**Kick-off: push-along magnetic sweeper**

Roofers, fitters and workshop owners need to clear dropped nails, screws and steel chips from hard floors without stooping. We will make a light magnetic sweeper with wheels and a long handle, which drops its catch when the user pulls a release. We plan 30,000 a year. It is a cheap product, so cost weighs heavily in every choice.

Targets:
- Sweep at least 300 mm in one pass and go through a 450 mm gap.
- Carry 0.6 kg of loose nails.
- With the handle anywhere from 40 to 90 degrees to the floor, keep everything but the wheels at least 5 mm off it.
- Empty over a bin without the user touching the scrap. With a full load the release takes at most 50 N, and it resets itself.
- At least 1,000 mm long in use and under 900 mm stowed, set at any length between without tools.
- Pack in a carton no longer than 600 mm. The buyer puts it together without tools.
- At most 1.6 kg.
- Take 150 N along the handle without slipping, and 40 N crosswise at the middle of the grip without a lasting bend.
- Survive a 1 m drop onto concrete at full length, and sideways knocks against door frames at 1.5 m/s.
- Hang on a 10 mm wall peg.

It will live in dust, filings and puddles, and be used with gloves.

We have what any hand-tool firm has: a press shop, welding, machining, moulding and assembly in house, and suppliers for forgings, castings, extrusions, tube, wire goods, rubber, timber handles, plating, painting, magnets and standard hardware.

The designer's answer:

## What the numbers ask for

Two needs pull against each other. The magnets must hold 0.6 kg of nails, yet a hand must part them from that catch with 50 N. I estimate that a packed heap pulls on the magnets with 70 N. The other hard cases are 150 N along the pole, 40 N crosswise at the grip, a side knock and the drop.

## Choices that shape the tool

| Question | Options | Decision |
|---|---|---|
| Parting scrap and magnets | Bare magnets with a scraper; bar lifted straight; bar swung up inside a housing | Swing. A scraper leaves filings on the magnets. A straight lift puts 70 N of scrap, 5 N of bar and 4 N of spring on the hand, and a long bar on one central rod can jam in its guides |
| Where to pull | Trigger at the grip; sleeve just above the head | Sleeve. A rod to the grip would have to telescope 330 mm and come apart at the packing joint |
| Setting the length | Button in a row of holes; twist lock | Twist lock. Holes give only steps |
| Magnets | Neodymium; ferrite | Ferrite. It is cheap, and more pull would add to a release force already over its limit |

## A head that can tilt

The head turns about its axles as the handle rises, so the housing must stay inside the wheels' outline. The lowest corner of the end caps swings 44.4 mm from the axle. A 90 mm wheel would leave 0.6 mm; a 100 mm wheel leaves 5.6 mm. The pole leans 40 degrees from the roof's upright, which sets the pickup face level at a handle angle of 50 degrees.

Eight 40 x 20 x 10 mm blocks make a row 330 mm long, with gaps of 1.4 mm. They sit like poles down in a steel channel, whose legs lead the flux of their upper faces toward the floor. The housing is aluminium, so the field passes through it. The magnet faces hang 2.3 mm above its underside and 18.8 mm above level ground.

## Letting go of the catch

The bar turns on pins in the two caps, which keep it level under a one-sided load. The sleeve carries a cross pin 36 mm up two slots in the stub tube. The pin draws a 4 mm rod, and the rod swings the bar 82 degrees.

The rod pulls 21.4 mm from the pivots, and the scrap about 13 mm: the row's centre is 12 mm ahead of them, and the longer front leg draws the heap a little further forward. The heap therefore costs 70 x 13 / 21.4 = 43 N at the hand. Spring, bar weight and friction bring this to about 53 N.

The return spring gives 0.18 N/mm x 23 mm = 4.2 N at rest. The bar lands on its front leg, 1 mm below the brittle blocks. At the other end the slots stop the pin.

A side knock at 1.5 m/s gives the 0.5 kg bar 0.56 J. One ear, 9 mm wide and 1.5 mm thick, folds at about 150 N (235 MPa x 9 x 1.5² / 4 / 8.2 mm), so alone it would fold nearly 4 mm, more than the 3.5 mm straight part of its pin. A curved rib in each cap therefore catches the bar 0.8 mm beyond its end.

## A pole that sets, parts and does not bend

A cone with a 12 degree half-angle runs on a fixed M6 screw and spreads a slit ring against the outer tube. The ring always rubs there, so twisting the tube works the lock. Three turns back lift the cone 3 mm to a stop nut. Fully drawn out, the tubes still overlap by 70 mm, and pips on the inner tube meet a rolled bead in the outer one.

For packing, the pole parts at a coupling with a sprung button. Its 60 mm spigot has 0.08 mm of play, about 1 mm at the grip.

Crosswise, 40 N at the grip makes 36 N m at the slots, 0.89 m away. Slotted 6063 tube yields at 40 N m, which is too close. 6061-T6 gives 56 N m (240 MPa x 2,390 mm⁴ / 10.2 mm), so the stub tube is made of that.

## Pieces, materials and processes

At 30,000 a year moulds and dies pay for themselves, and bar and tube stock does the rest.

| Piece | Material | Process and what it asks |
|---|---|---|
| Housing | 6063-T6 | Extruded, sawn, drilled, anodised; one section, 1.3 mm wall, 3.5 mm lands for screws |
| Caps, socket | PA6-GF30 | Moulded; draft, cored bosses, a left and a right cap |
| Wheel, tyre | PP, TPE | Moulded, then overmoulded on a keying rib |
| Axle | C10C steel | Cold headed, thread rolled, zinc plated; head only 2.5 mm wider than the shoulder |
| Carrier, lug | S235 steel | Stamped, spot welded, zinc plated; bend radius about one thickness |
| Pull rod | C10C steel | Wire bent, flattened, pierced, zinc plated |
| Return spring | Spring steel | Coiled; 60 mm left at full stroke against 22 mm solid |
| Tube foot | A380 | Die-cast, tapped; hollow, drafted hexagon |
| Stub tube | 6061-T6 | Sawn, reamed, slotted, anodised |
| Inner and outer tube | 6063-T6 | Sawn, anodised; the inner one also drilled and reamed |
| Coupling | 6061-T6 | Turned from tube; close spigots |
| Lock plug, lock cone | Acetal | Moulded; hexagon pockets for standard hardware |
| Lock expander | PA6 | Moulded; thin and slit so that it spreads |
| Slide, collar | PP | Moulded over core pins |
| Grip | TPE | Moulded 0.8 mm under the tube's size |

Bought parts are the magnets, screws, nuts, washers and grooved pin. The catch button is also bought, but made to order, because it must reach through the coupling's thick wall.

## Building it

1. Weld the lug to the carrier, plate them and glue in the magnets. Bolt each wheel and axle to its cap.
2. Slide the bar into the housing and the socket along the roof, and screw the socket down.
3. Drop the rod through the open neck and push the bar sideways onto its hook.
4. Fit and screw the caps, whose pointed pins find the ears.
5. Join foot and stub tube, slip on the slide, press the foot into the neck and screw it.
6. Press in the cross pin. Add the spring, coupling and button.
7. Build the lock on its plug, fix it in the inner tube and add the outer tube. Roll the beads, then fit collar and grip.

## Check against the brief

| Target | Verdict |
|---|---|
| Sweep 300 mm, pass 450 mm | Met: 330 mm, and 397 mm over the axle heads |
| 0.6 kg of nails | To be tested; estimated at 0.73 kg |
| 5 mm clear from 40 to 90 degrees | Met on paper, narrowly: 5.6 mm under the caps at the worst angle, and still over 5.2 mm with the play of wheel and axle taken off. How far the soft tyres flatten under load is to be tested |
| Release at 50 N | **Missed**: about 53 N over the first millimetres, and an estimated 75 N (43 x 1.5 + 10) with a dense heap that pulls half as hard again, still to be measured. Before the design is released, a lever between sleeve and rod must halve the rod's pull, as (75 - 4) / 2 + 4 = 40 N leaves a fifth for its friction and the guess in the heap. It doubles the stroke to 72 mm, and room for it beside the narrow tube and a spring that closes shorter have to be worked out |
| Empties untouched, resets | Reset by spring and weight: 4 + 5 x 12 / 21.4 = 7 N at the sleeve, against some 3 N of friction. Nails and screws to be tested; pins and thin brads will still cling and need wiping off, so **missed** for these. Before the design is released, a plastic scraper with a handle must be added to clear them from the housing's underside; it has to be tried on brads at the rear edge, and so has a way to hold the sleeve up meanwhile |
| 1,000 mm in use, 900 mm stowed | Met: 1,119 and 789 mm, any length between |
| 600 mm carton, no tools | Met: the closed pole is 502 mm long and clicks on |
| 1.6 kg | Met on paper: the pieces add up to about 1.38 kg, which is also the rated mass. That leaves 0.22 kg for the lever, the scraper, whatever holds the sleeve up and any thicker walls |
| 150 N along the pole | To be tested; the lock is estimated to hold 400 N after a 2.5 N m twist |
| 40 N crosswise | Slots, plain tubes and coupling pass on the sums: 36 of 56 N m at the slots, 40 N x 0.70 m / 300 mm³ = 93 of 170 MPa in the inner tube, less than half that in the outer one, and about 95 of 240 MPa at the coupling's button hole. The foot sees about 120 MPa of some 160; foot, neck and joints to be tested |
| 1 m drop | To be tested, and in doubt: the pole may keep a slight bow, and a cap landing square on its axle head may be overstressed. The blow on both has to be worked out before release, and the cap's 2.5 mm end wall or the tubes' walls thickened to suit |
| Side knocks | To be tested; an ear may keep a set of about 0.7 mm, as it meets its shoulder after 0.4 mm. The rib's 0.8 mm gap must come down below that, so that the rib takes the knock first |
| 10 mm peg | Met: 15 mm eye |
| Dust, filings, puddles, gloves | Not shown. Most steel is plated and most aluminium anodised, but grit in slots, pivots and lock, rust, and a gloved hand on the 26 mm sleeve and 29 mm grip are to be tested |
| Cost | Not costed |

The model doesn't have these changes yet: it lacks the lever, the scraper and a way to hold the sleeve up, its cross pin still draws the rod directly, and the rib's gap is still 0.8 mm.

The swing has a price of its own. The magnet faces rise 39 mm at the front edge but only 19 mm at the rear, so the last scrap hangs on there.

design.py (build123d, millimetres) builds the pieces and their assembly, and ends with product, the parts list, where each made piece names the folder of its shop programs. Its other words: bodies: what moves as one, the first standing still; joins: how the copies of a body hold; joints: a tree, each at 0 in the pose drawn; after: joints that move first; holds_by: the pair that keeps a setting, or hand, or load; stops: copies that meet at the end of a range; loops: pins that close a linkage; couples: gears, screws, belts and cables; rolls: how it runs on the floor; springs: their two ends; order: each copy with the way it comes from, and how far; show: about six seconds of the product at work; stands: false if it is held, hung or bolted down; along: threaded on before the wire is fixed; carries: the load of its use; yearly: how many are made in a year; spec: the ratings, loads, sizes and flows of such a product; aside: pushed off its place meanwhile. Part 1 of 2:

FILE: design.py
"""Push magnetic sweeper with a slide release and a twist-lock telescopic pole."""
import math

from build123d import *


UP = (Align.CENTER, Align.CENTER, Align.MIN)
DOWN = (Align.CENTER, Align.CENTER, Align.MAX)
DRAFT = 0.6
SLOPE = math.tan(math.radians(DRAFT))

# Head: x along the axles, y to the rear, z up, from the middle of the roof
HOUSING_L, HOUSING_H, HOUSING_WALL = 351, 57, 1.3
ROOF_W, ROOF_T = 40, 2.5
NECK_W, NECK_H = 35.5, 7
# Corners of the housing's section: y, z, radius
ROOF = [(ROOF_W / 2, 0, 0.8), (ROOF_W / 2, -ROOF_T, 0.8), (NECK_W / 2, -ROOF_T, 0.6), (NECK_W / 2, -NECK_H, 0.8)]
FRONT = [(-46, -10, 29), (-49.5, -42.5, 8), (-40, -HOUSING_H, 3)]
REAR = [(12, -HOUSING_H, 6), (22, -32, 25)]  # inside the wheels at any angle of the pole
ROD_WINDOW_D, ROOF_WEB, LAND_Y, LAND_T = 23, 2, 8, 3.5  # the roof thickens to two lands for the screws
RIDGE_Y, RIDGE_R = 4.5, 1  # the bar lies against this ridge on the floor while the caps go on
AXLE_Y, AXLE_Z = -14.5, -23.5

CAP_X, CAP_W, CAP_WALL, CAP_PLAY = 160, 18, 2.5, 0.6
CAP_BOSS_D, CAP_BOSS_H, NUT_SEAT_D, NUT_SINK = 18, 4, 13, 2
PIVOT_Y, PIVOT_Z, PIVOT_D, PIVOT_PLAY = 1, -35, 5, 0.3  # the magnet bar swings about this line
PIVOT_BOSS_D, PIVOT_CORE_D, PIVOT_L, PIVOT_TIP_D, PIVOT_TIP_L = 7.5, 3, 3.5, 1.5, 4
BUFFER_R, BUFFER_FROM, BUFFER_ARC = 17.5, 190, 85  # a rib about the pivot, along the path of the carrier's rear leg
BUFFER_T, BUFFER_ROUND, BUFFER_GAP = 2.5, 0.6, 0.8
CAP_SCREW_X, CAP_SCREW_Y = 171, 13
CAP_SCREW = dict(d=2.9, length=9.5, head=5.5, pitch=1.1, pilot=2.4)  # ISO 7050 ST2.9
SOCKET_SCREW = dict(d=3.5, length=9.5, head=7.3, pitch=1.3, pilot=2.9)  # ISO 7050 ST3.5
SOCKET_SCREW_X, SOCKET_SCREW_Y = 14, -12

WHEEL_X, WHEEL_D, WHEEL_W = 189.5, 100, 18
RIM_D, SEAM_H, WHEEL_WALL = 83, 0.5, 2.2
DISH_D, DISH_Z, DISH_RISE = 67, 5, 1.5
RIM = [(RIM_D / 2 + r, z) for r, z in ((0.1, 2), (2.4, 2), (2.5, -2), (0.1, -2))]  # a rib keys the tyre
HUB_D, HUB_Z, HUB_BORE = 15, -5.7, 10.3
SPOKES, SPOKE_T = 10, 1.6
AXLE_HEAD_D, AXLE_HEAD_H, AXLE_CHAMFER = 12.5, 2.5, 0.8
AXLE_D, AXLE_THREAD, AXLE_SHANK_L = 10, 6, 15.5
SQUARE, SQUARE_R, SQUARE_L, SQUARE_PLAY = 6, 0.6, 4.5, 0.2
WASHER_T, END_PLAY = 1.6, 0.4
NUT_AF, THIN_NUT_H, BOLT_HEAD_H = 10, 3, 4  # M6

SWEEP = 330  # length of the magnet bar
MAGNET, MAGNET_COUNT = (40, 20, 10), 8
CARRIER_Y, CARRIER_W, CARRIER_H, CARRIER_T, BEND_R = -11, 28, 12.5, 1.52, 1.5
LEG_GAP = 0.8  # the front leg lands on the floor, and the rear one stays clear of it
EAR_FROM, EAR_TO, EAR_R = -10, -1, 5
LUG_X, LUG_Y, LUG_Z, LUG_R, LUG_HOLE = 4.5, -26.5, -35, 4.5, 4.3
LUG_FOOT_L, LUG_FOOT_W = 21, 12
PILOT_D, PILOT_X = 4, 60

# Pole: stations along its axis, from the roof
LEAN = 40
SIN, COS = math.sin(math.radians(LEAN)), math.cos(math.radians(LEAN))
LIFT, EXTEND = 36, 330  # strokes of the release and the pole

SADDLE_L, SADDLE_T, SKIRT_T, HOOK_T, SADDLE_PLAY = 40, 3, 3, 3, 0.25
SADDLE_R, SKIRT_R = 3, 1.5
SOCKET_D, SOCKET_TOP, CROSS_SCREW_AT, CROSS_SCREW_X = 22, 23, 12, 10
SOCKET_AF, SOCKET_CORNER, SOCKET_FROM, PEG_TIGHT = 15, 2, -12, 0.05  # a hexagon
CROSS_SCREW = dict(d=3, length=6, head=6.72)  # ISO 10642 M3, one on each side
FOOT_SPIGOT_L, FOOT_BORE, FOOT_WEB, PASSAGE_L, PASSAGE_W = 30, 14, 4, 11, 8.2

TUBE_D, TUBE_WALL = 21, 1.1
TUBE_BORE = TUBE_D - 2 * TUBE_WALL
SEAT_D, SEAT_SPARE = 19, 2  # the tubes' ends are reamed for their spigots
TIGHT, TURNED_TIGHT, SLIP = 0.1, 0.06, 0.08  # cast and moulded spigots, the turned one, and the one that pulls apart
SLIDE_D, SLIDE_L, SLIDE_BORE, BULGE_D, BULGE_L = 26, 102, 21.4, 29, 25
PIN_AT, PIN_D, SLIDE_PIN_L = 80, 4, 28
SLOT_W, SLOT_SLACK = 4.8, 1.5
ROD_D, HOOK_L, HOOK_R, EYE_L, EYE_END, EYE_D = 4, 12.5, 4, 12, 6, 4.6  # the eye rocks on the pin's crests
SPRING_D, SPRING_WIRE, SPRING_COILS, SPRING_PRELOAD = 17.5, 1.1, 18, 23

BAND_AT, BAND_H = 208, 2
COUPLING_IN, COUPLING_OUT, COUPLING_BORE, LEAD, LEAD_L = 30, 60, 14, 0.4, 1.5
DIMPLE, DIMPLE_END = dict(r=1.5, depth=0.6, turn=25), 6
DIMPLE_GROOVE_W = 3.15
DEEP_DIMPLE, FOOT_DIMPLE_END, PLUG_DIMPLE_ENDS = dict(r=2.5, depth=1, turn=90), 15, (7, 16)
BUTTON_D, BUTTON_END, BUTTON_STAND, BUTTON_PLAY = 6, 6, 3.2, 0.15
CLIP_W, CLIP_T, CLIP_L = 7, 0.5, 34

INNER_L = 428
STOP_D, PIP_R, PIPS = 23.2, 3.5, 3  # the pips of the inner tube and the rim of the cone meet the beads
PLUG_SPIGOT_L, PLUG_BORE, PLUG_FLOOR, PLUG_CHAMFER, FLANGE_D, FLANGE_H = 22, 14, 3, 0.6, 23.5, 4
STUD_D, STUD_H, STUD_HEAD_D, STUD_HEAD_H, HEM_D = 9.2, 3, 11.6, 1.5, 10.4  # the expander's hem snaps under the head of the plug's stud
LOCK_THREAD, LOCK_PITCH, LOCK_SCREW_L, LOCK_HOLE, LOCK_TURNS = 6, 1, 30, 6.4, 3  # M6; turns from tight to the stop nut
WEDGE, WEDGE_R = 12, 6.3  # half the cone's angle, and its radius at the top of the plug
CONE_FROM, CONE_TO, CONE_WALL, CONE_FLOOR, CONE_RIM_H, FIN_T, FIN_R = 6, 23, 1.8, 2.5, 2, 2, 11
LIP_D, LIP_T, STAKE_H = 8.4, 1, 1.5  # the lip over the cone's nut, and the rim that it is staked from
EXPANDER_D, EXPANDER_L, EXPANDER_WALL, SLIT_W = 24.3, 18, 1.2, 4  # as moulded: the outer tube squeezes it
EXPANDER_RIBS, EXPANDER_RIB_T, EXPANDER_LEAD = 9, 1.5, 1
SLIT_FLARE, RIB_FROM = 3.5, 24  # degrees: the slit widens upward between the first rib and the last, and stays open round the fin
GATE_SINK = 0.7  # a flat on the plug's flange and on the cone's rim keeps the gate's stub off the outer tube

OUTER_AT, OUTER_D, OUTER_WALL = 568, 25.4, 0.8
BEAD_H, BEAD_W, GROOVE_W, BEAD_END = 1, 2, 1.3, 10
SLEEVE_D, COLLAR_AT, COLLAR_L, COLLAR_BORE, COLLAR_NOSE_R, COLLAR_RIM_R = 29, 560, 55, 21.3, 2, 0.8
SEAT_L, BARB_H = 4, 0.5
GRIP_AT, GRIP_L = 899, 143
RING_FROM, RING_PITCH, RINGS, RING_LAST, RING_R, RING_H = 24, 8, 9, 101, 1, 0.35
HANG_AT, HANG_W, HANG_L, HANG_FLARE = 125, 15, 22, 10
GRIP_BORE, GRIP_WEB = 24.6, 4  # as moulded: the tube stretches it

FLOOR_Z = HOUSING_WALL - HOUSING_H
WEB_Z = FLOOR_Z + CARRIER_H
EAR_X = SWEEP / 2 + BEND_R
EAR = [(EAR_FROM, WEB_Z + BEND_R, 0), (PIVOT_Y - EAR_R + 1, PIVOT_Z + EAR_R, 4), (PIVOT_Y + EAR_R, PIVOT_Z + EAR_R, 4),
       (PIVOT_Y + EAR_R, PIVOT_Z - EAR_R, 4), (EAR_TO, WEB_Z + BEND_R, 0)]
LUG_BASE_Z = WEB_Z + CARRIER_T + BEND_R
LUG = [(CARRIER_Y - LUG_FOOT_L / 2, LUG_BASE_Z, 0), (LUG_Y - LUG_R, LUG_Z - LUG_R, 3.5), (LUG_Y - LUG_R, LUG_Z + LUG_R, 3.5),
       (LUG_Y + LUG_R, LUG_Z + LUG_R, 4), (CARRIER_Y + LUG_FOOT_L / 2, LUG_BASE_Z + 2, 1), (CARRIER_Y + LUG_FOOT_L / 2, LUG_BASE_Z, 0)]
LINK = math.dist((LUG_Y, LUG_Z), (PIN_AT * SIN, PIN_AT * COS))
ROD_LEAN = math.degrees(math.atan2(PIN_AT * SIN - LUG_Y, PIN_AT * COS - LUG_Z))
ROD_L = LINK + EYE_END
CAP_DEPTH = CAP_W - CAP_WALL
PIVOT_SHOULDER = EAR_X + CARRIER_T + END_PLAY - CAP_X
SHOULDER_X = CAP_X + CAP_W + CAP_BOSS_H + WASHER_T
SHOULDER_L = WHEEL_X + DISH_Z + DISH_RISE + END_PLAY / 2 - SHOULDER_X
NUT_X = HOUSING_L / 2 + NUT_SINK - WASHER_T
SPRING_AT, SPRING_TOP = PIN_AT + PIN_D / 2, BAND_AT - COUPLING_IN
STUB_L = BAND_AT - SOCKET_TOP
SLOT_FROM, SLOT_TO = PIN_AT - SOCKET_TOP - SLOT_SLACK, PIN_AT - SOCKET_TOP + LIFT - (SLOT_W - PIN_D) / 2
BUTTON_AT = BAND_AT + BAND_H + BUTTON_END
INNER_AT = BAND_AT + BAND_H + BUTTON_PLAY  # hanging on the button; a push closes the play and bears on the band
PLUG_AT = INNER_AT + INNER_L
LOCK_AT = PLUG_AT + FLANGE_H + STUD_H
CONE_NUT_AT = LOCK_AT + CONE_FROM + CONE_FLOOR
PLUG_FLAT, CONE_FLAT = FLANGE_D / 2 - GATE_SINK, STOP_D / 2 - GATE_SINK
RELEASE = LOCK_TURNS * LOCK_PITCH
OUTER_BORE = OUTER_D - 2 * OUTER_WALL
OUTER_TOP = GRIP_AT + HANG_AT - HANG_L / 2 - GRIP_WEB
BEAD_BITE = (STOP_D - OUTER_BORE) / 2 + BEAD_H
BEAD_AT, TOP_BEAD_AT = OUTER_AT + BEAD_END, LOCK_AT + CONE_TO + RELEASE + EXTEND + BEAD_W / 2 + BEAD_BITE
PIP_AT = BEAD_AT + BEAD_W / 2 + math.sqrt(PIP_R ** 2 - (PIP_R - BEAD_BITE) ** 2)
MAGNET_XS = [(SWEEP - MAGNET[0]) * (i / (MAGNET_COUNT - 1) - 0.5) for i in range(MAGNET_COUNT)]
CAP_SCREWS = [(x, y) for x in (-CAP_SCREW_X, CAP_SCREW_X) for y in (-CAP_SCREW_Y, CAP_SCREW_Y)]
SOCKET_SCREWS = [(x, SOCKET_SCREW_Y) for x in (-SOCKET_SCREW_X, SOCKET_SCREW_X)]

HEAD = Pos(0, 0, WHEEL_D / 2 - AXLE_Z) * Rot(0, 0, -90)
LEANING, LEVEL = Rot(-LEAN, 0, 0), Rot(LEAN, 0, 0)
POLE = HEAD * LEANING
AXLES = [HEAD * Pos(0, AXLE_Y, AXLE_Z) * Rot(0, turn, 0) for turn in (-90, 90)]
CAP_SEATS = [Pos(y, CAP_WALL, CAP_SCREW_X - CAP_X) * Rot(-90, 0, 0) for y in (-CAP_SCREW_Y, CAP_SCREW_Y)]
SOCKET_SEATS = [LEVEL * Pos(x, y, SADDLE_T) for x, y in SOCKET_SCREWS]
CROSS_SEATS = [Pos(0, 0, CROSS_SCREW_AT) * Rot(0, turn, 0) * Pos(0, 0, CROSS_SCREW_X) for turn in (90, -90)]


def station(along):
    return POLE * Pos(0, 0, along)


def turned(*corners):
    """A solid of revolution about z, from its corners (radius, z)."""
    with BuildPart() as body:
        with BuildSketch(Plane.XZ):
            Polygon(*corners)
        revolve(axis=Axis.Z)
    return body.part


def core(d, start, end, draft=DRAFT, tip=0):
    """A drafted bore along z that is d across at its start and widens toward its end; tip rounds its floor."""
    with BuildPart() as bore:
        add(turned((0, start), (d / 2, start), (d / 2 + abs(end - start) * math.tan(math.radians(draft)), end), (0, end)))
        if tip:
            fillet(bore.edges().filter_by(GeomType.CIRCLE).sort_by(SortBy.RADIUS)[0], tip)
    return bore.part


def hexagon(af, start, end, corner=0.3):
    """A drafted hexagon along z, flats toward x, that is af across at its start and widens toward its end."""
    with BuildPart() as prism:
        with BuildSketch(Plane.XY.offset(start)) as section:
            RegularPolygon(af / 2, 6, major_radius=False, rotation=30)
            fillet(section.vertices(), corner)
        extrude(amount=end - start, taper=-DRAFT)
    return prism.part


def rounded(corners):
    """A face from its corners (y, z, radius)."""
    with BuildSketch() as face:
        with BuildLine():
            FilletPolyline([c[:2] for c in corners], radius=[c[2] for c in corners], close=True)
        make_face()
    return face.sketch


def outline(*top):
    """The bulging body of the housing under a symmetric top, whose corners (y, z, radius) run down its rear side."""
    return rounded([*[(-y, z, r) for y, z, r in top], *FRONT, *REAR, *top[::-1]])


def housing_section():
    roof, land = HOUSING_WALL - ROOF_WEB, HOUSING_WALL - LAND_T
    with BuildSketch() as section:
        add(outline(*ROOF))
        offset(outline((LAND_Y, roof, 2), (LAND_Y + 2.5, land, 0.5), (NECK_W / 2, land, 2), ROOF[-1]), amount=-HOUSING_WALL, mode=Mode.SUBTRACT)
        with Locations((RIDGE_Y, FLOOR_Z)):
            Circle(RIDGE_R)
    return section.sketch


def make_housing():
    with BuildPart() as housing:
        with BuildSketch(Plane.YZ):
            add(housing_section())
        extrude(amount=HOUSING_L / 2, both=True)
        for places, d in ((CAP_SCREWS, CAP_SCREW["pilot"]), (SOCKET_SCREWS, SOCKET_SCREW["pilot"]), ([(0, 0)], ROD_WINDOW_D)):
            with Locations(*places):
                Hole(d / 2, depth=LAND_T)
    return housing.part


def screw_seat(screw, depth):
    """A countersunk clearance hole, down from z = 0."""
    r, head = screw["d"] / 2 + 0.15, screw["head"] / 2
    return turned((0, 30), (head, 30), (head, 0), (r, r - head), (r, -depth), (0, -depth))


def cap_pocket():
    """It lies on the roof, where the screws draw it down, and has play everywhere else. The magnet bar swings on its pointed pin."""
    pin, root = PIVOT_D / 2, PIVOT_SHOULDER - PIVOT_L
    with BuildPart() as pocket:
        with BuildSketch():
            offset(outline(*ROOF), amount=CAP_PLAY + CAP_DEPTH * SLOPE)
            split(bisect_by=Plane.XZ.offset(-CAP_DEPTH * SLOPE))
        extrude(amount=CAP_DEPTH, taper=DRAFT)
        with Locations((AXLE_Y, AXLE_Z)):
            add(core(NUT_SEAT_D, CAP_DEPTH + NUT_SINK, CAP_DEPTH, 5))
        with Locations((PIVOT_Y, PIVOT_Z)):
            add(core(PIVOT_BOSS_D, PIVOT_SHOULDER, CAP_DEPTH, 2), mode=Mode.SUBTRACT)
            add(turned((0, PIVOT_SHOULDER), (pin, PIVOT_SHOULDER), (pin - PIVOT_L * SLOPE, root),
                       (PIVOT_TIP_D / 2, root - PIVOT_TIP_L), (0, root - PIVOT_TIP_L)), mode=Mode.SUBTRACT)
    return pocket.part


def make_right_cap():
    """Its z runs outward from the edge of the lip. A curved rib stops the magnet bar when the head is knocked sideways."""
    with BuildPart() as cap:
        with BuildSketch():
            offset(outline(ROOF[0], (ROOF_W / 2, -NECK_H - 0.2, 0.8)), amount=CAP_WALL + (CAP_SCREW_X - CAP_X) * SLOPE, kind=Kind.INTERSECTION)
        extrude(amount=CAP_W, taper=DRAFT)
        add(cap_pocket(), mode=Mode.SUBTRACT)
        with BuildSketch(Plane.XY.offset(CAP_DEPTH)):
            with BuildLine(mode=Mode.PRIVATE) as path:
                CenterArc((PIVOT_Y, PIVOT_Z), BUFFER_R, BUFFER_FROM, BUFFER_ARC)
            SlotArc(path.wire(), BUFFER_T)
        extrude(amount=SWEEP / 2 + BUFFER_GAP - HOUSING_L / 2, taper=DRAFT)
        ends = cap.edges(Select.LAST).group_by(Axis.Z)
        fillet(ends[0] + ends[-1], BUFFER_ROUND)
        with Locations((PIVOT_Y, PIVOT_Z)):
            add(core(PIVOT_CORE_D, PIVOT_SHOULDER + CAP_WALL, CAP_W, 2), mode=Mode.SUBTRACT)
        with Locations((AXLE_Y, AXLE_Z, CAP_W)):
            Cone(CAP_BOSS_D / 2, CAP_BOSS_D / 2 - 0.5, CAP_BOSS_H, align=UP)
        with BuildSketch(Plane.XY.offset(CAP_W + CAP_BOSS_H)):
            with Locations((AXLE_Y, AXLE_Z)):
                RectangleRounded(SQUARE + SQUARE_PLAY, SQUARE + SQUARE_PLAY, SQUARE_R)
        extrude(amount=-CAP_WALL - CAP_BOSS_H, taper=-DRAFT, mode=Mode.SUBTRACT)
        fillet([e for e in cap.edges().filter_by(GeomType.CIRCLE) if math.isclose(e.radius, CAP_BOSS_D / 2)], 1.2)
        with Locations(*CAP_SEATS):
            add(screw_seat(CAP_SCREW, CAP_WALL + 1), mode=Mode.SUBTRACT)
    return cap.part


def make_left_cap():
    return mirror(make_right_cap(), Plane.XY)


def make_wheel():
    """Dished outside (+z), ribbed inside."""
    r, z, dish, hub = RIM_D / 2, WHEEL_W / 2, DISH_D / 2, HUB_D / 2
    lean, crown = 0.4, DISH_Z + DISH_RISE
    with BuildPart() as wheel:
        with BuildSketch(Plane.XZ) as shell:
            Polygon((0, z), (0, HUB_Z), (hub, HUB_Z), (hub + lean, crown - WHEEL_WALL), (dish + 1, DISH_Z - WHEEL_WALL), (dish + 4, z - WHEEL_WALL),
                    (r - WHEEL_WALL, z - WHEEL_WALL), (r - WHEEL_WALL + lean, -z), (r - SEAM_H, -z), (r, SEAM_H - z),
                    *RIM[::-1], (r, z - SEAM_H), (r - SEAM_H, z))
            fillet([v for v in shell.vertices() if hub < v.X < r - 1 and 0 < v.Y < z], 0.6)
        revolve(axis=Axis.Z)
        with BuildSketch(Plane.XY.offset(z - 1)):
            with PolarLocations((hub + r) / 2 - 1, SPOKES):
                Rectangle(r - hub, SPOKE_T)
        extrude(amount=HUB_Z + 2 - z, taper=DRAFT)
        with BuildSketch(Plane.XZ) as section:
            Polygon((0, crown), (hub + 1, crown), (dish, DISH_Z), (dish + 3, z), (r, z), (r, 2 * z), (0, 2 * z))
            fillet([v for v in section.vertices() if dish <= v.X <= dish + 3], 3)
        revolve(axis=Axis.Z, mode=Mode.SUBTRACT)
        add(core(HUB_BORE, crown, HUB_Z), mode=Mode.SUBTRACT)
    return wheel.part


def make_tyre():
    r, z = RIM_D / 2, WHEEL_W / 2 - SEAM_H
    with BuildPart() as tyre:
        with BuildSketch(Plane.XZ):
            with BuildLine():
                ThreePointArc((r, -z), (WHEEL_D / 2, 0), (r, z))
                Polyline((r, z), *RIM, (r, -z))
            make_face()
        revolve(axis=Axis.Z)
    return tyre.part


def make_axle():
    """From its shoulder: the head above, the M6 thread below, and a square neck that holds it while its nut is tightened."""
    with BuildPart() as axle:
        Cylinder(AXLE_D / 2, SHOULDER_L, align=UP)
        with Locations((0, 0, SHOULDER_L)):
            Cylinder(AXLE_HEAD_D / 2, AXLE_HEAD_H, align=UP)
        chamfer(axle.edges().sort_by(Axis.Z)[-1], AXLE_CHAMFER)
        with BuildSketch():
            RectangleRounded(SQUARE, SQUARE, SQUARE_R)
        extrude(amount=-SQUARE_L)
        with Locations((0, 0, -SQUARE_L)):
            Cylinder(AXLE_THREAD / 2, AXLE_SHANK_L - SQUARE_L, align=DOWN)
    return axle.part


def upright(corners, x, z, hole_at, hole_d):
    """A flange with a hole, bent up to stand outside x from a sheet whose top face is at z."""
    with BuildPart() as flange:
        with BuildSketch(Plane.XY.offset(z + BEND_R)):
            with Locations((x, corners[0][0])):
                Rectangle(CARRIER_T, corners[-1][0] - corners[0][0], align=Align.MIN)
        revolve(axis=Axis((x - BEND_R, 0, z + BEND_R), (0, 1, 0)), revolution_arc=90)
        with BuildSketch(Plane.YZ.offset(x)):
            add(rounded(corners))
            with Locations(hole_at):
                Circle(hole_d / 2, mode=Mode.SUBTRACT)
        extrude(amount=CARRIER_T, dir=(1, 0, 0))
    return flange.part

def make_carrier():
    """A steel channel, open downward, with an ear at each end that turns on the cap's pin."""
    t, r = CARRIER_T, BEND_R
    with BuildPart() as carrier:
        with BuildSketch(Plane.YZ) as section:
            with Locations((CARRIER_Y, FLOOR_Z)):
                Rectangle(CARRIER_W, CARRIER_H, align=(Align.CENTER, Align.MIN))
                fillet(section.vertices().group_by(Axis.Y)[-1], r + t)
            with Locations((CARRIER_Y, FLOOR_Z)):
                RectangleRounded(CARRIER_W - 2 * t, 2 * (CARRIER_H - t), r, mode=Mode.SUBTRACT)
                Rectangle(CARRIER_W, LEG_GAP, align=Align.MIN, mode=Mode.SUBTRACT)
        extrude(amount=SWEEP / 2)
        add(upright(EAR, EAR_X, WEB_Z, (PIVOT_Y, PIVOT_Z), PIVOT_D + PIVOT_PLAY))
        mirror(about=Plane.YZ)
        with Locations((PILOT_X, CARRIER_Y)):
            Hole(PILOT_D / 2, depth=HOUSING_H)
    return carrier.part

def make_lug():
    """Spot welded twice on the carrier's back. The rod pulls further from the pivots than the magnets do."""
    with BuildPart() as lug:
        with BuildSketch(Plane.XY.offset(WEB_Z)) as foot:
            with Locations((LUG_X - BEND_R, CARRIER_Y)):
                Rectangle(LUG_FOOT_W, LUG_FOOT_L, align=(Align.MAX, Align.CENTER))
            fillet(foot.vertices().group_by(Axis.X)[0], 1)
        extrude(amount=CARRIER_T)
        add(upright(LUG, LUG_X, WEB_Z + CARRIER_T, (LUG_Y, LUG_Z), LUG_HOLE))
    return lug.part


def make_magnet():
    with BuildPart() as magnet:
        Box(*MAGNET, align=DOWN)
    return magnet.part


def make_rod():
    """A link in plain tension: its hook turns in the lug, and the slide pin goes through its eye."""
    with BuildPart() as rod:
        with BuildLine():
            FilletPolyline((HOOK_L, 0, 0), (0, 0, 0), (0, 0, ROD_L - EYE_L - 1.2 * ROD_D), radius=HOOK_R)
        with BuildSketch(Plane.YZ.offset(HOOK_L)):
            Circle(ROD_D / 2)
        sweep()
        chamfer(rod.faces().sort_by(Axis.X)[-1].edges(), 0.5)
        with BuildSketch(Plane.XY.offset(ROD_L - EYE_L - 1.2 * ROD_D)):
            Circle(ROD_D / 2)
        with BuildSketch(Plane.XY.offset(ROD_L - EYE_L)):
            Rectangle(1.96 * ROD_D, 0.4 * ROD_D)
        loft()
        with Locations((0, 0, ROD_L)):
            Box(1.96 * ROD_D, 0.4 * ROD_D, EYE_L, align=DOWN)
        with Locations(Plane.XZ), Locations((0, ROD_L - EYE_END)):
            Hole(EYE_D / 2)
    return rod.part


def make_spring():
    with BuildPart() as spring:
        Cylinder(SPRING_D / 2, SPRING_TOP - SPRING_AT, align=UP)
        Hole(SPRING_D / 2 - SPRING_WIRE)
    return spring.part


def socket_core():
    return hexagon(SOCKET_AF + 2 * SOCKET_FROM * SLOPE, SOCKET_FROM, 3 * SOCKET_TOP, SOCKET_CORNER)


def make_socket(drilled=True):
    """Its z is the pole's axis. The saddle slides on along the roof and hooks under both its edges."""
    y, hook = ROOF_W / 2 + SADDLE_PLAY, ROOF_T + SADDLE_PLAY
    with BuildPart() as saddle:
        with BuildSketch(Plane.XY.offset(-SADDLE_L / 2)) as section:
            with Locations((0, SADDLE_T)):
                Rectangle(2 * (y + SKIRT_T), SADDLE_T + hook + HOOK_T, align=(Align.CENTER, Align.MAX))
            fillet(section.vertices().group_by(Axis.Y)[-1], SADDLE_R)
            fillet(section.vertices().group_by(Axis.Y)[0], SKIRT_R)
            Rectangle(2 * y, hook, align=(Align.CENTER, Align.MAX), mode=Mode.SUBTRACT)
            Rectangle(NECK_W + 1, NECK_H, align=(Align.CENTER, Align.MAX), mode=Mode.SUBTRACT)
            offset(amount=SADDLE_L / 2 * SLOPE, kind=Kind.INTERSECTION)
        extrude(amount=SADDLE_L, taper=DRAFT)
    with BuildPart() as socket:
        add(LEVEL * Plane.YZ.location * saddle.part)
        with BuildPart():
            with Locations(Pos(0, 0, SOCKET_TOP) * Rot(0, 0, 90)):
                Cylinder(SOCKET_D / 2, 2 * SOCKET_TOP, align=DOWN)
            split(bisect_by=Plane(LEVEL).offset(SADDLE_T / 2))
        fillet(socket.edges().filter_by(GeomType.ELLIPSE).sort_by(SortBy.LENGTH)[-1], 1.5)
        split(bisect_by=Plane.YZ)
        mirror(about=Plane.YZ)
        add(socket_core(), mode=Mode.SUBTRACT)
        if drilled:
            with Locations(*SOCKET_SEATS):
                add(screw_seat(SOCKET_SCREW, SADDLE_T + 1), mode=Mode.SUBTRACT)
        with Locations(*CROSS_SEATS):
            add(screw_seat(CROSS_SCREW, CROSS_SCREW_X), mode=Mode.SUBTRACT)
    return socket.part


def dimples(z, r, depth, turn, wall=(TUBE_D - SEAT_D) / 2):
    """Two opposite dimples as balls: what the tube's wall pushes aside, or without a wall the punch itself."""
    with BuildPart() as balls:
        with Locations((0, 0, z)), PolarLocations(TUBE_D / 2 + r - depth, 2, start_angle=turn + 90):
            Sphere(r + wall, rotation=(0, 0, 90))
    return balls.part


def small_tube(length, spigots, dimpled):
    """spigots: the lengths of those in its lower and upper end. dimpled: the place and size of each pair of dimples."""
    with BuildPart() as tube:
        Cylinder(TUBE_D / 2, length, align=UP)
        Hole(TUBE_BORE / 2)
        for z, spigot in zip((0, length), spigots):
            with Locations((0, 0, z)):
                Cylinder(SEAT_D / 2, 2 * (spigot + SEAT_SPARE), mode=Mode.SUBTRACT)
        for z, size in dimpled:
            with BuildPart():
                add(dimples(z, **size))
                Cylinder(TUBE_D / 2 - TUBE_WALL / 2, length, align=UP, mode=Mode.INTERSECT)
            add(dimples(z, **size, wall=0), mode=Mode.SUBTRACT)
    return tube.part


def foot_cores():
    """The rod's eye passes the oval waist, and the rod swings in it."""
    web, cores = SOCKET_TOP + FOOT_WEB, []
    for end in (0, web):
        with BuildPart() as passage:
            with BuildSketch(Plane.XY.offset(CROSS_SCREW_AT)):
                SlotOverall(PASSAGE_L, PASSAGE_W, rotation=90)
            extrude(amount=end - CROSS_SCREW_AT, taper=-2)
        cores.append(passage.part)
    return cores[0], cores[1] + core(FOOT_BORE, web, SOCKET_TOP + FOOT_SPIGOT_L, 1.5, tip=1)


def make_foot(tapped=True):
    """Joins stub tube and socket. Its hexagon sits tight in the neck and carries the pole's twist; two screws keep it in."""
    spigot, top = (SEAT_D + TIGHT) / 2, SOCKET_TOP + FOOT_SPIGOT_L
    with BuildPart() as foot:
        add(hexagon(SOCKET_AF + PEG_TIGHT, 0, SOCKET_TOP, SOCKET_CORNER + 0.5))
        add(turned((0, SOCKET_TOP), (spigot, SOCKET_TOP), (spigot, top - LEAD_L), (spigot - LEAD, top), (0, top)))
        add(foot_cores(), mode=Mode.SUBTRACT)
        add(dimples(SOCKET_TOP + FOOT_DIMPLE_END, **DEEP_DIMPLE), mode=Mode.SUBTRACT)
        if tapped:
            with Locations(Plane.YZ), Locations((0, CROSS_SCREW_AT)):
                Hole(CROSS_SCREW["d"] / 2)
    return foot.part


def make_stub_tube(dimpled=True):
    with BuildPart() as tube:
        add(small_tube(STUB_L, (FOOT_SPIGOT_L, COUPLING_IN), [(FOOT_DIMPLE_END, DEEP_DIMPLE), (STUB_L - DIMPLE_END, DIMPLE)] if dimpled else []))
        with BuildSketch(Plane.XZ):  # slots
            with Locations((0, (SLOT_FROM + SLOT_TO) / 2)):
                SlotCenterToCenter(SLOT_TO - SLOT_FROM, SLOT_W, rotation=90)
        extrude(amount=TUBE_D, both=True, mode=Mode.SUBTRACT)
    return tube.part


def slide_cores():
    return [core(SLIDE_BORE, 0, side * SLIDE_L) for side in (-1, 1)]


def make_slide():
    r, end, bulge = SLIDE_D / 2, SLIDE_L / 2, BULGE_L / 2
    with BuildPart() as slide:
        with BuildSketch(Plane.XZ) as section:
            with BuildLine():
                Polyline((r, bulge), (r, end), (0, end), (0, -end), (r, -end), (r, -bulge))
                ThreePointArc((r, -bulge), (BULGE_D / 2, 0), (r, bulge))
            make_face()
            fillet([v for v in section.vertices() if v.X > 0 and abs(v.Y) < end], 10)
            fillet([v for v in section.vertices() if v.X > 0 and abs(v.Y) == end], 0.6)
        revolve(axis=Axis.Z)
        add(slide_cores(), mode=Mode.SUBTRACT)
        with Locations(Plane.XZ):
            Hole(PIN_D / 2)
    return slide.part


def make_coupling():
    """Pressed into the stub tube, which is dimpled into its groove; the inner tube slips over its upper end."""
    low, high, top, bore = (SEAT_D + TURNED_TIGHT) / 2, (SEAT_D - SLIP) / 2, BAND_H + COUPLING_OUT, COUPLING_BORE / 2
    floor, groove = SEAT_D / 2 - DIMPLE["depth"], [-DIMPLE_END + side * DIMPLE_GROOVE_W / 2 for side in (-1, 1)]
    with BuildPart() as coupling:
        add(turned((bore, -COUPLING_IN), (low - LEAD, -COUPLING_IN), (low, LEAD_L - COUPLING_IN),
                   (low, groove[0]), (floor, groove[0]), (floor, groove[1]), (low, groove[1]),
                   (low, 0), (TUBE_D / 2, 0), (TUBE_D / 2, BAND_H), (high, BAND_H), (high, top - LEAD_L), (high - LEAD, top), (bore, top)))
        with Locations(Pos(0, 0, BAND_H + BUTTON_END) * Rot(90, 0, 0)):
            Cylinder(BUTTON_D / 2 + BUTTON_PLAY, TUBE_D, align=UP, mode=Mode.SUBTRACT)
    return coupling.part


def make_button():
    """Tube snap button 6 mm: the leaf of the size for 16 mm tubes, with a long button for the coupling's thick wall."""
    seat = math.sqrt(COUPLING_BORE ** 2 - CLIP_W ** 2) / 2 - 0.05
    z, flat = seat - CLIP_T / 2, BUTTON_D / 2 + 2
    back = flat + CLIP_T / 2 - CLIP_L
    with BuildPart() as button:
        with BuildSketch(Plane.XZ):
            with BuildLine():
                FilletPolyline((flat, z), (-flat, z), (back, 2.4), (back, -2.4), (-flat, -z), (flat, -z), radius=1.8)
            trace(line_width=CLIP_T)
        extrude(amount=CLIP_W / 2, both=True)
        with Locations((0, 0, seat)):
            Cylinder(BUTTON_D / 2, SEAT_D / 2 + BUTTON_STAND - seat, align=UP)
        fillet(button.faces().sort_by(Axis.Z)[-1].edges(), 0.4 * BUTTON_D)
    return button.part


def make_inner_tube(dimpled=True):
    """Its pips, pressed out from inside, keep it from being pulled out of the outer tube."""
    with BuildPart() as tube:
        add(small_tube(INNER_L, (COUPLING_OUT, PLUG_SPIGOT_L), [(INNER_L - end, DEEP_DIMPLE) for end in PLUG_DIMPLE_ENDS] if dimpled else []))
        with Locations(Pos(0, 0, BUTTON_END) * Rot(90, 0, 0)):
            Cylinder(BUTTON_D / 2 + BUTTON_PLAY, TUBE_D, align=UP, mode=Mode.SUBTRACT)
        if dimpled:
            pips = [Pos(0, 0, PIP_AT - INNER_AT) * place for place in PolarLocations(STOP_D / 2 - PIP_R, PIPS)]
            with BuildPart():
                with Locations(*pips):
                    Sphere(PIP_R, rotation=(0, 0, 180))
                Cylinder(TUBE_D / 2 - TUBE_WALL / 2, INNER_L, align=UP, mode=Mode.SUBTRACT)
            with Locations(*pips):
                Sphere(PIP_R - TUBE_WALL, rotation=(0, 0, 180), mode=Mode.SUBTRACT)
    return tube.part


def plug_core():
    floor = FLANGE_H - PLUG_FLOOR
    return (core(LOCK_HOLE, FLANGE_H + STUD_H, floor) + hexagon(NUT_AF + 0.05, floor, floor - BOLT_HEAD_H)
            + core(PLUG_BORE, floor - BOLT_HEAD_H, -2 * PLUG_SPIGOT_L, tip=1))


def make_plug():
    """Its flange guides the inner tube's end and seats the expander, which its stud holds down; its hexagon holds the head of the lock screw."""
    r, top = FLANGE_D / 2, FLANGE_H + STUD_H
    with BuildPart() as plug:
        Cylinder((SEAT_D + TIGHT) / 2, PLUG_SPIGOT_L, align=DOWN)
        chamfer(plug.edges().sort_by(Axis.Z)[0], PLUG_CHAMFER)
        add(core(FLANGE_D - 2 * FLANGE_H * SLOPE, FLANGE_H, 0))
        with BuildSketch():  # the gate's flat, drafted both ways from the parting line
            Polygon((0, PLUG_FLAT), (r, PLUG_FLAT - r * SLOPE), (r, r), (-r, r), (-r, PLUG_FLAT - r * SLOPE), align=None)
        extrude(amount=FLANGE_H, mode=Mode.SUBTRACT)
        with BuildSketch(Plane.XZ):  # and so is the flange's face
            Polygon((0, FLANGE_H), (r, FLANGE_H - r * SLOPE), (r, top), (-r, top), (-r, FLANGE_H - r * SLOPE), align=None)
        extrude(amount=r, both=True, mode=Mode.SUBTRACT)
        with Locations((0, 0, top)):
            Cylinder(STUD_D / 2, top, align=DOWN)
            Cylinder(STUD_HEAD_D / 2, STUD_HEAD_H, align=DOWN)
        chamfer(plug.edges().sort_by(Axis.Z)[-1], PLUG_CHAMFER)
        add(plug_core(), mode=Mode.SUBTRACT)
        add([dimples(-end, **DEEP_DIMPLE) for end in PLUG_DIMPLE_ENDS], mode=Mode.SUBTRACT)
    return plug.part


def wedge(z):
    """The radius of the cone at a height above the plug."""
    return WEDGE_R + z * math.tan(math.radians(WEDGE))


def cone_core(staked=True):
    floor = CONE_FROM + CONE_FLOOR
    top = floor + THIN_NUT_H
    rim = top + (LIP_T if staked else STAKE_H)
    return (core(LOCK_HOLE, CONE_FROM, floor) + hexagon(NUT_AF - 0.08, floor, top if staked else rim, 0.05)
            + core(LIP_D, top, rim) + core(2 * (wedge(rim) - CONE_WALL), rim, CONE_TO, WEDGE))


def make_cone(staked=True):
    """Its nut draws it down into the expander, and lifts it by a lip; its fin stands in the expander's slit, so that both turn together."""
    rim = CONE_TO - CONE_RIM_H
    with BuildPart() as cone:
        add(core(2 * wedge(CONE_FROM), CONE_FROM, rim, WEDGE))
        with Locations((0, 0, rim)):
            Cylinder(STOP_D / 2, CONE_RIM_H, align=UP)
        split(bisect_by=Plane.YZ.offset(-CONE_FLAT))  # the gate's flat
        with BuildSketch(Plane.XY.offset(rim)):
            Rectangle(FIN_R, FIN_T, align=(Align.MIN, Align.CENTER))
        extrude(amount=CONE_FROM - rim, taper=DRAFT)
        add(cone_core(staked), mode=Mode.SUBTRACT)
    return cone.part


def funnel(wall, bottom):
    """The expander's bore, or its outside: the wedge over a straight foot."""
    r = WEDGE_R + wall
    return turned((0, bottom), (r + bottom * SLOPE, bottom), (r, 0), (wedge(EXPANDER_L) + wall, EXPANDER_L), (0, EXPANDER_L))


def expander_core():
    """The slit, the bore, and the hole in the hem."""
    with BuildPart() as hollow:
        with BuildSketch(Plane.XY.offset(-STUD_H)):
            Rectangle(EXPANDER_D, SLIT_W, align=(Align.MIN, Align.CENTER))
        extrude(amount=STUD_H + EXPANDER_L, taper=-SLIT_FLARE)
        add(funnel(EXPANDER_WALL, -STUD_H), mode=Mode.INTERSECT)
        add([funnel(0, EXPANDER_WALL - STUD_H), core(HEM_D, -STUD_H, 0)])
    return hollow.part


def make_expander():
    """A thin slit ring. Its ribs always rub in the outer tube, so it turns with that tube until the cone jams it there.
    Its hem keeps it on the plug when the cone is drawn out of it."""
    r, crest, foot, hem = EXPANDER_D / 2, EXPANDER_L - EXPANDER_LEAD, -STUD_H, HEM_D / 2
    with BuildPart() as expander:
        with BuildSketch(Plane.XY.offset(EXPANDER_L)):
            with PolarLocations(0, EXPANDER_RIBS, start_angle=RIB_FROM, angular_range=360 - 2 * RIB_FROM, endpoint=True):
                Rectangle(r, EXPANDER_RIB_T, align=(Align.MIN, Align.CENTER))
        extrude(amount=foot - EXPANDER_L, taper=DRAFT)
        add(funnel(EXPANDER_WALL, foot))
        add(turned((0, foot + hem + PLUG_CHAMFER), (hem + PLUG_CHAMFER, foot), (r + 1, foot), (r + 1, crest - 2 * EXPANDER_LEAD),
                   (r - 0.5, EXPANDER_L), (0, EXPANDER_L)), mode=Mode.INTERSECT)
        add(expander_core(), mode=Mode.SUBTRACT)
    return expander.part


def bead(r, z, width, depth):
    """Corners of a ring with 45 degree flanks that stands in from radius r."""
    return [(r, z - width / 2 - depth), (r - depth, z - width / 2), (r - depth, z + width / 2), (r, z + width / 2 + depth)]


def make_outer_tube(beaded=True):
    """Two beads, rolled in once the lock is inside, stop the pole at both ends and hold collar and grip."""
    def wall(r, width):
        beads = [corner for at in (BEAD_AT, TOP_BEAD_AT) for corner in bead(r, at - OUTER_AT, width, BEAD_H)]
        return [(r, 0), *(beads if beaded else []), (r, OUTER_TOP - OUTER_AT)]
    return turned(*wall(OUTER_D / 2, GROOVE_W), *wall(OUTER_BORE / 2, BEAD_W)[::-1])


def collar_core():
    """The lip guides the inner tube, a short seat grips the outer one, and a barb snaps into its bead."""
    r, lip, z = OUTER_D / 2, OUTER_AT - COLLAR_AT, BEAD_AT - COLLAR_AT
    crest, seat = GROOVE_W / 2 + BEAD_H - BARB_H, lip + SEAT_L
    root = crest + BARB_H + (z - seat) * SLOPE
    below, above, rim = [(r + (height - seat) * SLOPE, height) for height in (z - root, z + root, COLLAR_L)]
    return turned((0, 0), (COLLAR_BORE / 2, 0), (COLLAR_BORE / 2 + 0.15, lip), (r - TIGHT / 2, lip), (r, seat),
                  below, (r - BARB_H, z - crest), (r - BARB_H + 0.05, z + crest), above, rim, (0, COLLAR_L))


def make_collar():
    r, lean = SLEEVE_D / 2, COLLAR_L / 2 * SLOPE
    with BuildPart() as collar:
        Cone(r - lean, r + lean, COLLAR_L, align=UP)
        fillet(collar.edges().sort_by(Axis.Z)[0], COLLAR_NOSE_R)
        fillet(collar.edges().sort_by(Axis.Z)[-1], COLLAR_RIM_R)
        add(collar_core(), mode=Mode.SUBTRACT)
    return collar.part


def grip_core():
    """The tube runs up to the web under the eye, and a ring drops into its upper bead."""
    r, depth = GRIP_BORE / 2, OUTER_TOP - GRIP_AT
    return turned((0, -GRIP_L), (r, -GRIP_L), *bead(r, TOP_BEAD_AT - GRIP_AT, GROOVE_W, BEAD_H), (r, depth), (0, depth))


def make_grip():
    r = SLEEVE_D / 2
    with BuildPart() as grip:
        with BuildSketch(Plane.XZ):
            with BuildLine():
                Polyline((0, GRIP_L), (0, 0), (r, 0), (r, GRIP_L - r))
                RadiusArc((0, GRIP_L), (r, GRIP_L - r), r)
            make_face()
            with Locations(*[(r + RING_R - RING_H, z) for z in (*(RING_FROM + i * RING_PITCH for i in range(RINGS)), RING_LAST)]):
                Circle(RING_R, mode=Mode.SUBTRACT)
        revolve(axis=Axis.Z)
        with BuildSketch(Plane.XZ):
            with Locations((0, HANG_AT)):
                RectangleRounded(HANG_W, HANG_L, HANG_W / 3)
        extrude(amount=r + 1, both=True, taper=-HANG_FLARE, mode=Mode.SUBTRACT)
        add(grip_core(), mode=Mode.SUBTRACT)
    return grip.part


def make_tapping_screw(d, length, head, **_):
    """ISO 7050: countersunk, cross recess."""
    with BuildPart() as screw:
        add(turned((0, 0), (head / 2, 0), (d / 2, (d - head) / 2), (d / 2, 0.6 * d - length), (0.3, -length), (0, -length)))
        with BuildSketch():
            Rectangle(0.55 * head, 0.15 * head)
            Rectangle(0.15 * head, 0.55 * head)
        extrude(amount=-0.2 * head, taper=10, mode=Mode.SUBTRACT)
    return screw.part


def make_cross_screw(d, length, head):
    """ISO 10642: countersunk, hexagon socket."""
    with BuildPart() as screw:
        add(turned((0, 0), (head / 2, 0), (d / 2, (d - head) / 2), (d / 2, 0.3 - length), (d / 2 - 0.3, -length), (0, -length)))
        with BuildSketch():
            RegularPolygon(1, 6, major_radius=False)
        extrude(amount=-1.3, mode=Mode.SUBTRACT)
    return screw.part

def make_grooved_pin():
    """ISO 8740, about its middle. Three crests, 0.3 over its diameter, bite into the slide; drawn plain"""
    with BuildPart() as pin:
        Cylinder(PIN_D / 2, SLIDE_PIN_L)
        chamfer(pin.edges().filter_by(GeomType.CIRCLE), 0.3)
    return pin.part


def make_washer(bore, d):
    """ISO 7089."""
    with BuildPart() as washer:
        Cylinder(d / 2, WASHER_T, align=UP)
        Hole(bore / 2)
    return washer.part


def make_lock_screw():
    """ISO 4017 M6."""
    with BuildPart() as screw:
        with BuildSketch():
            RegularPolygon(NUT_AF / 2, 6, major_radius=False)
        extrude(amount=BOLT_HEAD_H)
        Cylinder(LOCK_THREAD / 2, LOCK_SCREW_L, align=DOWN)
    return screw.part


def make_thin_nut():
    """ISO 4035 M6."""
    with BuildPart() as nut:
        with BuildSketch():
            RegularPolygon(NUT_AF / 2, 6, major_radius=False)
        extrude(amount=THIN_NUT_H)
        Hole(LOCK_THREAD / 2)
    return nut.part


def make_nut():
    """ISO 7040 M6."""
    with BuildPart() as nut:
        with BuildSketch():
            RegularPolygon(NUT_AF / 2, 6, major_radius=False)
        extrude(amount=5.2)
        Cylinder(4.7, 7, align=UP)
        Hole(AXLE_THREAD / 2)
    return nut.part

if __name__ == "__main__":
    wheel, tyre, axle, nut, magnet = make_wheel(), make_tyre(), make_axle(), make_nut(), make_magnet()
    cap_screw, socket_screw = make_tapping_screw(**CAP_SCREW), make_tapping_screw(**SOCKET_SCREW)
    cross_screw, thin_nut = make_cross_screw(**CROSS_SCREW), make_thin_nut()
    assembly = Compound(children=[
        HEAD * make_housing(),  # Housing-1
        HEAD * Pos(-CAP_X, 0) * Plane.YZ.location * make_left_cap(),  # Left cap-1
        HEAD * Pos(CAP_X, 0) * Plane.YZ.location * make_right_cap(),  # Right cap-1
        *[HEAD * Pos(x, y, CAP_WALL) * cap_screw for x, y in CAP_SCREWS],  # Cap screw
        *[side * Pos(0, 0, WHEEL_X) * wheel for side in AXLES],  # Wheel
        *[side * Pos(0, 0, WHEEL_X) * tyre for side in AXLES],  # Tyre
        *[side * Pos(0, 0, SHOULDER_X) * axle for side in AXLES],  # Axle
        *[side * Pos(0, 0, SHOULDER_X - WASHER_T) * make_washer(8.4, 16) for side in AXLES],  # Wheel washer
        *[side * Pos(0, 0, NUT_X) * make_washer(6.4, 12) for side in AXLES],  # Nut washer
        *[side * Pos(0, 0, NUT_X) * Rot(180, 0, 0) * nut for side in AXLES],  # Axle nut
        HEAD * make_carrier(),  # Carrier-1
        *[HEAD * Pos(x, CARRIER_Y, WEB_Z - CARRIER_T) * magnet for x in MAGNET_XS],  # Magnet
        HEAD * make_lug(),  # Lug-1
        HEAD * Pos(0, LUG_Y, LUG_Z) * Rot(-ROD_LEAN, 0, 0) * make_rod(),  # Pull rod-1
        station(SPRING_AT) * make_spring(),  # Return spring-1
        POLE * make_socket(),  # Socket-1
        *[POLE * seat * socket_screw for seat in SOCKET_SEATS],  # Socket screw
        POLE * make_foot(),  # Tube foot-1
        *[POLE * seat * cross_screw for seat in CROSS_SEATS],  # Cross screw
        station(SOCKET_TOP) * make_stub_tube(),  # Stub tube-1
        station(PIN_AT) * make_slide(),  # Release slide-1
        station(PIN_AT) * Rot(90, 0, 0) * make_grooved_pin(),  # Slide pin-1
        station(BAND_AT) * make_coupling(),  # Coupling-1
        station(BUTTON_AT) * Rot(90, 0, 90) * make_button(),  # Catch button-1
        station(INNER_AT) * make_inner_tube(),  # Inner tube-1
        station(PLUG_AT) * make_plug(),  # Lock plug-1
        station(LOCK_AT - STUD_H - PLUG_FLOOR) * Rot(180, 0, 30) * make_lock_screw(),  # Lock screw-1
        station(LOCK_AT) * Rot(0, 0, 30) * thin_nut,  # Plug nut-1
        station(LOCK_AT) * make_expander(),  # Lock expander-1
        station(LOCK_AT) * make_cone(),  # Lock cone-1
        station(CONE_NUT_AT) * Rot(0, 0, 30) * thin_nut,  # Cone nut-1
        station(CONE_NUT_AT + THIN_NUT_H + LIP_T + RELEASE) * nut,  # Stop nut-1
        station(OUTER_AT) * make_outer_tube(),  # Outer tube-1
        station(COLLAR_AT) * make_collar(),  # Collar-1
        station(GRIP_AT) * make_grip(),  # Grip-1
    ])

ALONG, BACK, FRONTWARD = [SIN, 0, COS], [-SIN, 0, -COS], [-COS, 0, SIN]
LEFT, RIGHT = [0, 1, 0], [0, -1, 0]
FREE_TURN = 360 * LOCK_TURNS
UNHOOK = HOOK_L - LUG_X + 1


def made(folder, material, finish, **more):
    return {"folder": folder, "material": material, "finish": finish, **more}


def tapping_screw(d, length, head, pitch, **_):
    return {"bought": f"countersunk tapping screw ISO 7050 ST{d} x {length}", "material": "steel", "finish": "zinc steel",
            "threads": [{"male": True, "d": d, "pitch": -pitch, "from": [0, 0, (d - head) / 2], "to": [0, 0, -length]}]}


def thread(male, d, pitch, start, end):
    return [{"male": male, "d": d, "pitch": pitch, "from": start, "to": end}]


def wheel_steps(n, cap, inward):
    return [{"group": f"wheel {n}", "steps": [{"put": [f"Wheel-{n}"]}, {"put": [f"Tyre-{n}"], "in_place": "poured"}]},
            {"group": f"end {n}", "steps": [
                {"put": [f"Axle-{n}"]},
                {"put": [f"@wheel {n}"], "from": inward, "travel": 50},
                {"put": [f"Wheel washer-{n}"], "from": inward, "travel": 25},
                {"put": [cap], "from": inward, "travel": 30},
                {"put": [f"Nut washer-{n}"], "from": inward, "travel": 25},
                {"put": [f"Axle nut-{n}"], "from": inward, "travel": 25}]}]


MAGNETS = [f"Magnet-{i + 1}" for i in range(len(MAGNET_XS))]
BAR = ["Carrier-1", "Lug-1", *MAGNETS]
ALUMINIUM = "aluminium 6063-T6"

product = {
    "name": "Push magnetic sweeper, 330 mm, with slide release",
    "yearly": 30000,
    "pieces": {
        "Housing": made("housing", ALUMINIUM, "aluminium"),
        "Left cap": made("left_cap", "PA6-GF30", "black plastic"),
        "Right cap": made("right_cap", "PA6-GF30", "black plastic"),
        "Wheel": made("wheel", "PP", "black plastic"),
        "Tyre": made("tyre", "TPE", "black rubber"),
        "Axle": made("axle", "cold-heading steel C10C", "zinc steel", threads=thread(True, AXLE_THREAD, 1, [0, 0, -SQUARE_L], [0, 0, -AXLE_SHANK_L])),
        "Carrier": made("carrier", "mild steel S235", "zinc steel"),
        "Lug": made("lug", "mild steel S235", "zinc steel"),
        "Pull rod": made("pull_rod", "cold-heading steel C10C", "zinc steel"),
        "Return spring": made("return_spring", "spring steel", "zinc steel"),
        "Socket": made("socket", "PA6-GF30", "black plastic"),
        "Tube foot": made("tube_foot", "aluminium A380", "aluminium"),
        "Stub tube": made("stub_tube", "aluminium 6061-T6", "aluminium", set=True),  # as strong at its slots as the plain tubes above it
        "Release slide": made("release_slide", "PP", "black plastic"),
        "Coupling": made("coupling", "aluminium 6061-T6", "polished aluminium"),
        "Inner tube": made("inner_tube", ALUMINIUM, "aluminium", set=True),
        "Lock plug": made("lock_plug", "acetal (POM)", "white plastic"),
        "Lock cone": made("lock_cone", "acetal (POM)", "white plastic", set=True),
        "Lock expander": made("lock_expander", "PA6", "white plastic", flexible=True),
        "Outer tube": made("outer_tube", ALUMINIUM, "aluminium", set=True),
        "Collar": made("collar", "PP", "black plastic"),
        "Grip": made("grip", "TPE", "#2e3634 plastic"),
        "Magnet": {"bought": "ferrite block magnet 40 x 20 x 10, grade 5", "material": "hard ferrite", "finish": "blackened grey ferrite", "grams": 39},  # like poles down
        "Cap screw": tapping_screw(**CAP_SCREW),
        "Socket screw": tapping_screw(**SOCKET_SCREW),
        "Cross screw": {"bought": "ISO10642 M3x6", "finish": "blackened steel"},  # with a locking patch
        "Wheel washer": {"bought": "ISO7089 M8"},
        "Nut washer": {"bought": "ISO7089 M6"},
        "Axle nut": {"bought": "ISO7040 M6"},
        "Lock screw": {"bought": f"ISO4017 M6x{LOCK_SCREW_L}"},
        "Plug nut": {"bought": "ISO4035 M6"},
        "Cone nut": {"bought": "ISO4035 M6"},
        "Stop nut": {"bought": "ISO7040 M6"},
        "Slide pin": {"bought": f"grooved pin ISO 8740 {PIN_D} x {SLIDE_PIN_L}", "material": "steel", "finish": "zinc steel"},
        "Catch button": {"bought": f"long tube snap button {BUTTON_D} mm, single, for {COUPLING_BORE} mm bore", "material": "spring steel", "finish": "zinc steel", "grams": 3.4},
    },
    "bodies": {
        "frame": [],
        "left wheel": ["Wheel-1", "Tyre-1"],
        "right wheel": ["Wheel-2", "Tyre-2"],
        "slide": ["Release slide-1", "Slide pin-1"],
        "rod": ["Pull rod-1"],
        "magnet bar": BAR,
        "expander": ["Lock expander-1"],
        "cone": ["Lock cone-1", "Cone nut-1"],
        "upper pole": ["Outer tube-1", "Collar-1", "Grip-1"],
    },
    "joins": [
        ["Tyre-1", "Wheel-1", "overmould"], ["Tyre-2", "Wheel-2", "overmould"],
        ["Lug-1", "Carrier-1", "weld"], *[[m, "Carrier-1", "glue"] for m in MAGNETS],
        ["Slide pin-1", "Release slide-1", "press"], ["Tube foot-1", "Socket-1", "press"],
        ["Stub tube-1", "Tube foot-1", "crimp"], ["Stub tube-1", "Coupling-1", "crimp"],
        ["Catch button-1", "Coupling-1", "snap"], ["Inner tube-1", "Catch button-1", "snap"],
        ["Inner tube-1", "Lock plug-1", "crimp"], ["Lock cone-1", "Cone nut-1", "stake"],
        ["Collar-1", "Outer tube-1", "snap"], ["Grip-1", "Outer tube-1", "press"],
    ],
    "joints": [
        {"name": "left wheel", "type": "hinge", "on": "frame", "moves": "left wheel", "at": (AXLES[0] * Pos(0, 0, WHEEL_X)).position, "axis": RIGHT},
        {"name": "right wheel", "type": "hinge", "on": "frame", "moves": "right wheel", "at": (AXLES[1] * Pos(0, 0, WHEEL_X)).position, "axis": RIGHT},
        {"name": "release", "type": "slide", "on": "frame", "moves": "slide", "at": station(PIN_AT).position, "axis": ALONG, "range": [0, LIFT]},
        {"name": "swing", "type": "hinge", "on": "frame", "moves": "magnet bar", "at": (HEAD * Pos(0, PIVOT_Y, PIVOT_Z)).position, "axis": LEFT},
        {"name": "eye", "type": "hinge", "on": "slide", "moves": "rod", "at": station(PIN_AT).position, "axis": LEFT},  # the thin eye rocks 3 degrees across the pin
        # The hand turns the outer tube, which drags the expander; once that is free the tube can also turn on all round
        {"name": "twist", "type": "hinge", "on": "frame", "moves": "expander", "at": station(LOCK_AT).position, "axis": ALONG,
         "range": [0, FREE_TURN], "holds_by": ["Lock cone-1", "Lock expander-1"]},
        {"name": "wedge", "type": "slide", "on": "expander", "moves": "cone", "at": station(CONE_NUT_AT).position, "axis": ALONG, "range": [0, RELEASE]},
        {"name": "length", "type": "slide", "on": "expander", "moves": "upper pole", "at": station(LOCK_AT).position, "axis": ALONG,
         "range": [-EXTEND, 0], "after": {"twist": FREE_TURN}, "holds_by": ["Lock expander-1", "Outer tube-1"]},
    ],
    "loops": [{"between": ["rod", "magnet bar"], "at": (HEAD * Pos(LUG_X, LUG_Y, LUG_Z)).position, "axis": LEFT}],
    "couples": [{"follows": "wedge", "drive": "twist", "ratio": LOCK_PITCH / 360, "between": ["Cone nut-1", "Lock screw-1"]}],
    "stops": [
        {"joint": "release", "at": 0, "between": ["Carrier-1", "Housing-1"]},
        {"joint": "release", "at": LIFT, "between": ["Slide pin-1", "Stub tube-1"]},
        {"joint": "wedge", "at": 0, "between": ["Lock cone-1", "Lock expander-1"]},
        {"joint": "wedge", "at": RELEASE, "between": ["Lock cone-1", "Stop nut-1"]},
        {"joint": "length", "at": 0, "between": ["Outer tube-1", "Inner tube-1"]},
        {"joint": "length", "at": -EXTEND, "between": ["Outer tube-1", "Lock cone-1"]},
    ],
    "springs": [{"copy": "Return spring-1", "from": ["slide", station(SPRING_AT).position], "to": ["frame", station(SPRING_TOP).position]}],
    "rolls": {"along": [-1, 0, 0], "wheels": [["left wheel", "Tyre-1"], ["right wheel", "Tyre-2"]]},
